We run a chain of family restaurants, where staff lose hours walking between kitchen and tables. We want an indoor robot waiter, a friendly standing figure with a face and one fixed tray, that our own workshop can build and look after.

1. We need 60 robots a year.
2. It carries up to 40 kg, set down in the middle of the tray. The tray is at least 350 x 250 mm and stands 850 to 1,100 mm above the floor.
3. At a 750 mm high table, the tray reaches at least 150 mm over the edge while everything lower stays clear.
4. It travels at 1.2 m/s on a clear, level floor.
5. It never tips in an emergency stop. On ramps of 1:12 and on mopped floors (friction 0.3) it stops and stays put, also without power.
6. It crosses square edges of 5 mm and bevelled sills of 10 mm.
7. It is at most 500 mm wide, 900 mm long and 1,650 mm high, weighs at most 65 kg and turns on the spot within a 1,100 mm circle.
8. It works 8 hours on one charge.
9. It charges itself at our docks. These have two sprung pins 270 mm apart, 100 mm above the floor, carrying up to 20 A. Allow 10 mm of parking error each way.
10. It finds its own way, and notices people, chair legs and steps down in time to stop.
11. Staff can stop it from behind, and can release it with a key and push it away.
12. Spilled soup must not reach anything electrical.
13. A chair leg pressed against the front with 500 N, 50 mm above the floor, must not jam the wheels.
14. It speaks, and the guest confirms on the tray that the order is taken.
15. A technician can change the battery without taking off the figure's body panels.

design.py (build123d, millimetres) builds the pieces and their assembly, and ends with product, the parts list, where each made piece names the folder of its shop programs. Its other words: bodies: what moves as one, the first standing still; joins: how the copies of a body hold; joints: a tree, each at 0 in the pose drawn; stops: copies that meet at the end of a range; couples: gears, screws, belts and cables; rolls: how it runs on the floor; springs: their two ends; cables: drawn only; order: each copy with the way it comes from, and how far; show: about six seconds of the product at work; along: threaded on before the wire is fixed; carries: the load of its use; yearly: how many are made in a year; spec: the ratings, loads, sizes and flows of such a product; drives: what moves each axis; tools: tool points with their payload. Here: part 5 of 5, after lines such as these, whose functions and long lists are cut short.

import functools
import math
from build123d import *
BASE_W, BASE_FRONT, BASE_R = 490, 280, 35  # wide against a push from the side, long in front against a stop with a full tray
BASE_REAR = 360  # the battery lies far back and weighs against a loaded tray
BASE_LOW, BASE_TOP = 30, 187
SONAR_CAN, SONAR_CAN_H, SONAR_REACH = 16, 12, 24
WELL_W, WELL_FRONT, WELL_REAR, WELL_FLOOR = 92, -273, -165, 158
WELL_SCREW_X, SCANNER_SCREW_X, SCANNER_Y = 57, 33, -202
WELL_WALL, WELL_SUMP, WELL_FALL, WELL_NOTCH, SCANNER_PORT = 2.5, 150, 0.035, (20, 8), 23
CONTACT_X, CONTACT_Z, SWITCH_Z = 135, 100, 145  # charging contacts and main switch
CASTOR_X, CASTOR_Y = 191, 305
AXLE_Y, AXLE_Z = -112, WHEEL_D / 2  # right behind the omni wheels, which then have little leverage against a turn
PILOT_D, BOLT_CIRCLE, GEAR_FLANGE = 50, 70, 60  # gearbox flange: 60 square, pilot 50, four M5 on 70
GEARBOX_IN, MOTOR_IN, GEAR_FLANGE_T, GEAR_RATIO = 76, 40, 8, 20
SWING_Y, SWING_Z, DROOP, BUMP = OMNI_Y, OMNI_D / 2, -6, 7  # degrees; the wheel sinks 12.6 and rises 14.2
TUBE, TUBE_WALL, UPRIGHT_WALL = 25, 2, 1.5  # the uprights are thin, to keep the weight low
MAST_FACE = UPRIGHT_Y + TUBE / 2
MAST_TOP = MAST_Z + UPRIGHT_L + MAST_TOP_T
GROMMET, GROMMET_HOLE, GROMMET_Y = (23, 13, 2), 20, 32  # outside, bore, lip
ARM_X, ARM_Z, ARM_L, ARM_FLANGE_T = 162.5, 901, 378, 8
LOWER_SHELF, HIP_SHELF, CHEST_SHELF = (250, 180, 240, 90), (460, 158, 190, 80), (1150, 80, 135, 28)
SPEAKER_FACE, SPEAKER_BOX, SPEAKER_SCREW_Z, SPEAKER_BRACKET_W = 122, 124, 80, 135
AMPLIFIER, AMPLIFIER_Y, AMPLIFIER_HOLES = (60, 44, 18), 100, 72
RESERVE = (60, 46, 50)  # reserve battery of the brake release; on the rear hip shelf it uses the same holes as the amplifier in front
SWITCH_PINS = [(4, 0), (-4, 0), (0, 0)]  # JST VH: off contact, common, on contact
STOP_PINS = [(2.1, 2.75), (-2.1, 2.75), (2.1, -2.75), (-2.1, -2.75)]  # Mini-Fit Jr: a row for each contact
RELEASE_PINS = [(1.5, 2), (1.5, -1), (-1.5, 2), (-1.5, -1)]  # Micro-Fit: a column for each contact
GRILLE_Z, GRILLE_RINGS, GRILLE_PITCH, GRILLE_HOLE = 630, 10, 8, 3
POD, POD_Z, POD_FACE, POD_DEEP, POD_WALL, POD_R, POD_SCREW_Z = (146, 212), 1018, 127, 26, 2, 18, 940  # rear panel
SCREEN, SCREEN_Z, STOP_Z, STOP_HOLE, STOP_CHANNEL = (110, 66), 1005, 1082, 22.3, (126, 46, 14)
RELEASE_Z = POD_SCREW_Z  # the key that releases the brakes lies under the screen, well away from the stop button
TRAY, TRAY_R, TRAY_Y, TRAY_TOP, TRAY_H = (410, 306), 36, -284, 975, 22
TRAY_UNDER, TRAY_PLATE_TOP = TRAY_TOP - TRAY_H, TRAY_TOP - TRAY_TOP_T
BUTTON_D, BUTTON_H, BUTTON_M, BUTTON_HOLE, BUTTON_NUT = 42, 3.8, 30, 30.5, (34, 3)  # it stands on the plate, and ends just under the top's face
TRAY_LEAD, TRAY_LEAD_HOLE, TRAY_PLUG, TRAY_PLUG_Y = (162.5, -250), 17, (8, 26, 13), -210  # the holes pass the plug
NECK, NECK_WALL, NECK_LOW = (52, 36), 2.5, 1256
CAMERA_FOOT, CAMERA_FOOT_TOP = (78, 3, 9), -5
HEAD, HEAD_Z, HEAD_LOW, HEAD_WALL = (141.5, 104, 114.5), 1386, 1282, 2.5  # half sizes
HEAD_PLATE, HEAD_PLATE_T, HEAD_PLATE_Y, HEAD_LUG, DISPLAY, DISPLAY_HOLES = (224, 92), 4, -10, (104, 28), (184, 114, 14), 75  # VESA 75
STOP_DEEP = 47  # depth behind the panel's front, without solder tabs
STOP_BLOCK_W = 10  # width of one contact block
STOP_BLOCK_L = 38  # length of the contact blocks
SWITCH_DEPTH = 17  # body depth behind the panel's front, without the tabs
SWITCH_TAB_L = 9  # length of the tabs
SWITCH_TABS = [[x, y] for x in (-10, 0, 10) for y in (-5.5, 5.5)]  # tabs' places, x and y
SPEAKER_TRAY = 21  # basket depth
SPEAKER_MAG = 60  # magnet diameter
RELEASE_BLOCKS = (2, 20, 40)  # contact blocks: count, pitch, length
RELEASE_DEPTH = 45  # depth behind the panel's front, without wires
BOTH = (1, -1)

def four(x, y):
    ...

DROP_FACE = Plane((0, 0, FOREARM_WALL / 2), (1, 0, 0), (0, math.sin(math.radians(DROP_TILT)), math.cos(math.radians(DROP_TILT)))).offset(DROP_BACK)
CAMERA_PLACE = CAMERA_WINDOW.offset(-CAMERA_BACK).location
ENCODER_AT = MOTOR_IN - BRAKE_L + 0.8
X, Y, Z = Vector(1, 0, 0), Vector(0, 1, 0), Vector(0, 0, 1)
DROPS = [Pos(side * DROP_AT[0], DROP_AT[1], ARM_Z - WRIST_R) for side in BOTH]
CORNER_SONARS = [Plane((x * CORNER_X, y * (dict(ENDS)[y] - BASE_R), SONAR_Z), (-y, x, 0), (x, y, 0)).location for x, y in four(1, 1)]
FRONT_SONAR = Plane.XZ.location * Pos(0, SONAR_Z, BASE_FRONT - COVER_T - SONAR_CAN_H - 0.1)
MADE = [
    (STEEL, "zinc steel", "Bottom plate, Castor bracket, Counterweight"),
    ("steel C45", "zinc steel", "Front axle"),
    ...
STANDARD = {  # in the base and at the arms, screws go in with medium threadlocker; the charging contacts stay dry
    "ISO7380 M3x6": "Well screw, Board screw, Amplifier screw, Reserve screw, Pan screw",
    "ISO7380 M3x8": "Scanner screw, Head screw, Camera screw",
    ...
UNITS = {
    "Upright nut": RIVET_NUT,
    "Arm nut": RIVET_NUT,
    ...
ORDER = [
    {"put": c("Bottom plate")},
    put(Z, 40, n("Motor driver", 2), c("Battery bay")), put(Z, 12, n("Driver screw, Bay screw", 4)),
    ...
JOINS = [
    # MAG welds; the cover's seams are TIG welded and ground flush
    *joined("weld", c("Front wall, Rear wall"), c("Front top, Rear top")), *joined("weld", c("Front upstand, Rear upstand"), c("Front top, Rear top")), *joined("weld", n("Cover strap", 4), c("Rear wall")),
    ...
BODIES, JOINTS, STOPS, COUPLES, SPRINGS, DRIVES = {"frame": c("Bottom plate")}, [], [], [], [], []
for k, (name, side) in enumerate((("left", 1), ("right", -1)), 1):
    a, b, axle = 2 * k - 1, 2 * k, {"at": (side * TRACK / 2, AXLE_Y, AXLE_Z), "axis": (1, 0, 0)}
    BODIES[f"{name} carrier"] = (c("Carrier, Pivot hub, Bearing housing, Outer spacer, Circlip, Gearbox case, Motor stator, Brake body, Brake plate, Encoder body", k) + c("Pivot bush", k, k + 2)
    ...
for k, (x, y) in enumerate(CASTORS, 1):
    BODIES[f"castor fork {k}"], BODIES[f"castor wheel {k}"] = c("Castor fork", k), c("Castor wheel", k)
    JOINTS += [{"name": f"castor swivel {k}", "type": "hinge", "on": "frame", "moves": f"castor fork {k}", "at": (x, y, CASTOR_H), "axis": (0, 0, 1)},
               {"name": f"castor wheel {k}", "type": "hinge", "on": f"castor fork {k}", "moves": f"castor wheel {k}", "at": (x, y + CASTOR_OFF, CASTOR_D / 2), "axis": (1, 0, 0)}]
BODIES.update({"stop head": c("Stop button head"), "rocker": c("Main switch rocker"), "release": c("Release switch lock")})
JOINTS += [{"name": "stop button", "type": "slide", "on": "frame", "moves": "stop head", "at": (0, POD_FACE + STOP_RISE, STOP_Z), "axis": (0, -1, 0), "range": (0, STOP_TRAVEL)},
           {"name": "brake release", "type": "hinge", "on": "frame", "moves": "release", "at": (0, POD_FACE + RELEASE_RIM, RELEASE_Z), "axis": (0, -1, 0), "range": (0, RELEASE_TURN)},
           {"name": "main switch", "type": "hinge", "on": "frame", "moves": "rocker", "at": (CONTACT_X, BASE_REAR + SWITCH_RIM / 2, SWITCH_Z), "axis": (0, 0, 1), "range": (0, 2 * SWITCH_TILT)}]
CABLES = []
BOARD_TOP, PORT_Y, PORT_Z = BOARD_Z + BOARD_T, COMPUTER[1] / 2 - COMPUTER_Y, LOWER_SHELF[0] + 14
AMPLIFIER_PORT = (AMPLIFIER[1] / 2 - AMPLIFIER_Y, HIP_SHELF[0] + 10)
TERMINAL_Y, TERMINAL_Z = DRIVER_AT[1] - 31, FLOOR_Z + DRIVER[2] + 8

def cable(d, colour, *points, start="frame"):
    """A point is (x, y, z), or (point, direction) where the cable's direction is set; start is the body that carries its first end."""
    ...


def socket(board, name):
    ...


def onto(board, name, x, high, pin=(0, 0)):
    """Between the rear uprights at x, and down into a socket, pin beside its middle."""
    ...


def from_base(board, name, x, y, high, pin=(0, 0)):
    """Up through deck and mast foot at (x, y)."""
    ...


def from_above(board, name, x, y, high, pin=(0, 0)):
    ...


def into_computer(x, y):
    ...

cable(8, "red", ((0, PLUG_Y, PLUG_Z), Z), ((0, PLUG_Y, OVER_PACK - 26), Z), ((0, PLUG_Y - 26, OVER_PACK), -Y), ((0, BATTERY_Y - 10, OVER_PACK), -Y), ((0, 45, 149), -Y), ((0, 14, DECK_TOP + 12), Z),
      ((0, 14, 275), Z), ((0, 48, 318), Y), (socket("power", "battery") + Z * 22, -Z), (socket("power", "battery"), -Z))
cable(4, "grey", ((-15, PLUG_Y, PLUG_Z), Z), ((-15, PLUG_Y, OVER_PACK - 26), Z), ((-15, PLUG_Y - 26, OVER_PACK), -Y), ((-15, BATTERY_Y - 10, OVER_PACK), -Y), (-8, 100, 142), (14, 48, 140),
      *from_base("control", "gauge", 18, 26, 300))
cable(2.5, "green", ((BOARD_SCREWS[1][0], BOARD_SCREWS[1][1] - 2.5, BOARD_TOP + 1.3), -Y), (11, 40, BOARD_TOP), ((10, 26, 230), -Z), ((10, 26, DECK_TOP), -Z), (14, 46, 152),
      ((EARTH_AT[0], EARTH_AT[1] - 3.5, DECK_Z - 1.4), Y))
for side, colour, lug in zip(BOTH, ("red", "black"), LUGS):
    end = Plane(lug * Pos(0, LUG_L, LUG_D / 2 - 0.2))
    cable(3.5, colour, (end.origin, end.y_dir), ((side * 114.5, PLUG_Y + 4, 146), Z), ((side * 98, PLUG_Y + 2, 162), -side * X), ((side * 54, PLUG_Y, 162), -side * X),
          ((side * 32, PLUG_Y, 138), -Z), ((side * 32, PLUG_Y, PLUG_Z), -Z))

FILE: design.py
for k, (x, z) in enumerate(SWITCH_TABS[1::2]):  # one pole of the main switch; the supply comes to its middle tab
    cable(2.5, "red", ((CONTACT_X - x, BASE_REAR - SWITCH_DEPTH - SWITCH_TAB_L, SWITCH_Z + z), -Y), (151 - 4 * k, CASTOR_Y, 152), (136 - 4 * k, 170, 153), (58 - 3 * k, 72 + 3 * k, 152), (12 - 3 * k, 50 + 3 * k, 128),
          ((-15 - 3 * k, 28, 156), Z), *from_base("power", "switch", -15 - 3 * k, 28, 305, SWITCH_PINS[k]))
for (block, end), pad in zip(four(1, 1), RELEASE_PINS):  # both terminals of each contact block of the brake release
    terminal, x = (block * RELEASE_BLOCKS[1] / 2, POD_FACE - RELEASE_DEPTH + 8, RELEASE_Z + end * RELEASE_BLOCKS[2] / 2), -32 + 2 * block + end
    cable(1.6, "blue", (terminal, end * Z), (8 * block - 8, 68, RELEASE_Z + 32 * end), ((x, 38, RELEASE_Z - 80 + 20 * end), -Z), ((x, 38, 700), -Z), *from_above("power", "release", x, 38, 320, pad))
for side, name in ((1, "left"), (-1, "right")):
    for d, (x, y), way, to in ((6, (MOTOR_IN + 18, GEAR_FLANGE / 2 + 6), (60, -10, 88), 63), (4, (ENCODER_AT - 6, 20), (16, -15, 72), 28)):  # motor, encoder
        cable(d, "black", ((side * x, AXLE_Y + y, AXLE_Z), Y), (side * way[0], *way[1:]), ((side * to, TERMINAL_Y - 26, TERMINAL_Z + 44), Y), ((side * to, TERMINAL_Y, TERMINAL_Z + 16), -Z),
              ((side * to, TERMINAL_Y, TERMINAL_Z), -Z), start=f"{name} carrier")
    cable(3, "blue", ((side * 28, AXLE_Y + 20, AXLE_Z), Y), (side * 28, AXLE_Y + 55, 88), (side * 12 - 17, 5 * side, 125), *from_base("power", f"{name} brake", -29, 14 + 5 * side, 318 - 4 * side), start=f"{name} carrier")
    cable(6, "red", ((side * 50, TERMINAL_Y, TERMINAL_Z), Z), (side * 45, TERMINAL_Y - 14, 120), (side * 14 - 10, 12, 136), *from_base("power", f"{name} driver", -14 + 5 * side, -6, 335 + 5 * side))
cable(4, "grey", ((-18, TERMINAL_Y, TERMINAL_Z), Z), ((0, TERMINAL_Y, TERMINAL_Z + 22), X), ((18, TERMINAL_Y, TERMINAL_Z), -Z))
cable(4, "grey", ((38, TERMINAL_Y, TERMINAL_Z), Z), (35, TERMINAL_Y - 12, 112), (22, 0, 126), *from_base("control", "bus", 14, -14, 335))
for k, (place, (x, y)) in enumerate(zip(CORNER_SONARS, four(1, 1)), 1):
    plug = Plane(place * Pos(0, 5, SONAR_REACH - SONAR_CAN_H - 7))
    way = [(193, 302, 106), (150, 250, 130), (95, 115, 144)] if y > 0 else [(193, -230, 102), (120, -204, 122), (66, -178, 134), (52, -120, 142)]  # in front, inside the pillars and over the motors
    cable(3, "grey", (plug.origin, -plug.z_dir), *[(x * u, v, w) for u, v, w in way], (38 * x, 26 * y, 144), ((26 + 3 * x, 8 + 14 * y, 160), Z),
          *from_base("control", f"sonar {k}", 26 + 3 * x, 8 + 14 * y, 302 + 4 * k))
cable(3, "grey", ((FRONT_SONAR * Pos(0, 5, -7)).position, Y), (0, -175, 112), (10, -80, 140), *from_base("control", "sonar 5", 29, -16, 324))
for k, (side, place) in enumerate(zip(BOTH, DROPS), 1):
    plug = Plane(place * DROP_FACE.offset(14).location)
    way = [(178, -325, 876), (178, -170, 876), (156, -95, 879), (138, -60, 879), (90, -54, 876), (50, -54, 858)]  # under the arm's tube, and in at the elbow
    cable(3, "grey", (plug.origin, plug.z_dir), *[(side * u, v, w) for u, v, w in way], ((side * 37, -32, 790), -Z), ((side * 37, -30, 600), -Z), *from_above("control", f"drop {k}", 14 - 4 * side, 16, 330 + 4 * k))
SCANNER_PLUG = (SCANNER_Y + 25, WELL_FLOOR + SCANNER_PORT)
cable(3, "black", ((-5, *SCANNER_PLUG), Y), ((-5, WELL_REAR + 12, SCANNER_PLUG[1]), Y), ((-27, -MAST_FACE, SCANNER_PLUG[1]), Y), ((-27, -22, BASE_TOP + 18), Z), ((-27, -22, 295), Z), *onto("power", "scanner", -27, 345))
cable(5, "blue", ((4, *SCANNER_PLUG), Y), ((4, WELL_REAR + 12, SCANNER_PLUG[1]), Y), ((-6, -MAST_FACE, SCANNER_PLUG[1]), Y), ((-6, -24, BASE_TOP + 18), Z), ((-6, -24, PORT_Z - 25), Z),
      ((-6, PORT_Y + 10, PORT_Z), -Y), ((-6, PORT_Y, PORT_Z), -Y))
cable(4, "black", ((-36, PORT_Y, PORT_Z), Y), (-36, -20, 285), *onto("power", "computer", -36, 326))
cable(4, "grey", ((36, PORT_Y, PORT_Z), Y), (36, -20, 285), *onto("control", "computer", 36, 330))
cable(5, "grey", (socket("power", "link"), Z), ((socket("power", "link") + socket("control", "link")) / 2 + Z * 45, X), (socket("control", "link"), -Z))
cable(3, "black", ((-20, *AMPLIFIER_PORT), Y), (-26, -35, 455), *from_above("power", "amplifier", -32, 22, 330))
cable(3, "grey", ((4, *AMPLIFIER_PORT), Y), (4, -40, 458), *into_computer(4, -30))
cable(3, "blue", ((4, AMPLIFIER_Y - RESERVE[1] / 2, HIP_SHELF[0] + 16), -Y), (3, 36, HIP_SHELF[0] + 6), *from_above("power", "reserve", 2, 22, 350))
for side, colour in ((1, "red"), (-1, "black")):
    cable(1.5, colour, ((12 + 2 * side, *AMPLIFIER_PORT), Y), (12 + 2 * side, -38, 495), (8 + 2 * side, -36, 570), ((3 * side, SPEAKER_TRAY + 1.5 - SPEAKER_FACE, GRILLE_Z - SPEAKER_MAG / 2 - 6), -Y))
for (block, end), pad in zip(four(1, 1), STOP_PINS):  # both terminals of each contact block
    terminal, x = (block * STOP_BLOCK_W / 2, POD_FACE - STOP_DEEP + 8, STOP_Z + end * STOP_BLOCK_L / 2), -22 + 2.5 * block + 1.25 * end
    cable(1.6, "yellow", (terminal, end * Z), (4 * block - 8, 70, STOP_Z + 40 * end), ((x, 33, STOP_Z - 70 + 30 * end), -Z), ((x, 33, 700), -Z), *from_above("power", "stop", x, 33, 345, pad))
cable(4, "black", ((0, POD_FACE - POD_WALL - 12.1, SCREEN_Z), -Y), (-6, 60, 990), ((-10, 32, 940), -Z), ((-10, 32, 800), -Z), ((-16, -30, 560), -Z), *into_computer(-16, -30))
CAMERA_PLUG = Plane(CAMERA_PLACE * Pos(20, CAMERA_FOOT_TOP - CAMERA_FOOT[1], CAMERA_FOOT[2] / 2))
cable(4, "black", (CAMERA_PLUG.origin, -CAMERA_PLUG.y_dir), (21, -55, MAST_TOP - 20), ((22, -32, 1150), -Z), ((22, -32, 700), -Z), *into_computer(22, -30))
cable(5, "black", ((0, HEAD_PLATE_Y - HEAD_PLATE_T - 10, HEAD_Z), Y), (0, 14, HEAD_Z - 12), ((0, 25, HEAD_LOW + 40), -Z), ((0, 25, NECK_LOW), -Z), ((0, GROMMET_Y, MAST_TOP), -Z), ((0, GROMMET_Y, 800), -Z), ((-26, -28, 520), -Z), *into_computer(-26, -30))
TRAY_PLUG_ENDS = [((ARM_X - (TUBE + TRAY_PLUG[0]) / 2, TRAY_PLUG_Y + end * TRAY_PLUG[1] / 2, ARM_Z - TRAY_PLUG[2] / 2 + 3), Y) for end in (-1, 1)]
cable(3, "grey", ((BUTTON_M / 2, TRAY_Y, TRAY_UNDER + 8), X), ((TRAY_LEAD[0] - 12, TRAY_LEAD[1], TRAY_UNDER + 10), X), ((*TRAY_LEAD, TRAY_UNDER - 2), -Z), (146, -250, 922), TRAY_PLUG_ENDS[0])
cable(3, "grey", TRAY_PLUG_ENDS[1], (146, -130, 912), (150, -92, 920), (138, -60, 920), (90, -54, 918), (48, -54, 900), ((32, -32, 830), -Z), ((32, -30, 600), -Z), *from_above("control", "tray", 30, 24, 345))

product = {
    "name": "Restaurant tray delivery robot",
    "yearly": 60,
    "pieces": {**{name: {"folder": name.lower().replace(" ", "_"), "material": material, "finish": finish} for material, finish, names in MADE for name in names.split(", ")},
               **{name: {"bought": size} for size, names in STANDARD.items() for name in names.split(", ")}, **UNITS},
    "bodies": BODIES,
    "joins": JOINS,
    "joints": JOINTS,
    "stops": STOPS,
    "couples": COUPLES,
    "springs": SPRINGS,
    "drives": DRIVES,
    # With 40 kg on the tray the centre of mass lies 146 behind the omni wheels and 590 high: 141 N m hold the tail down, and the sprung tyres lift it with 38.
    # The tyres brake with 138 N at a friction of 0.5 and with 88 at 0.3; the brakes give 107, and a 1:12 ramp pulls with 80. The castors stay down with the brakes closed, also facing down that ramp.
    # At a friction of 0.5 and 0.5 m/s it passes a 6 mm edge or a bevelled sill of 13, and on the spot it turns with 25 N m.
    "tools": [{"on": "Tray top-1", "at": (0, TRAY_Y, TRAY_TOP), "payload_kg": 40}],
    "carries": [{"on": ["Tray top-1"], "newtons": 392}],
    "rolls": {"along": (0, -1, 0), "wheels": [("left wheel", "Tyre-1"), ("right wheel", "Tyre-2"), ("left omni wheel", "Omni wheel-1"), ("right omni wheel", "Omni wheel-2"),
                                              ("castor wheel 1", "Castor wheel-1"), ("castor wheel 2", "Castor wheel-2")]},
    "cables": CABLES,
    "order": ORDER,
    "show": [{"move": {"roll": 900}, "seconds": 2.5}, {"move": {"left suspension": BUMP - 0.5, "right suspension": BUMP - 0.5}, "seconds": 0.4}, {"move": {"left suspension": 0, "right suspension": 0}, "seconds": 0.4},
             {"move": {"roll": 0}, "seconds": 2.5}],
    "spec": {"size": (BASE_W, None, 1500), "grams": 50000, "volts": 25.6, "run_hours": 8},
}
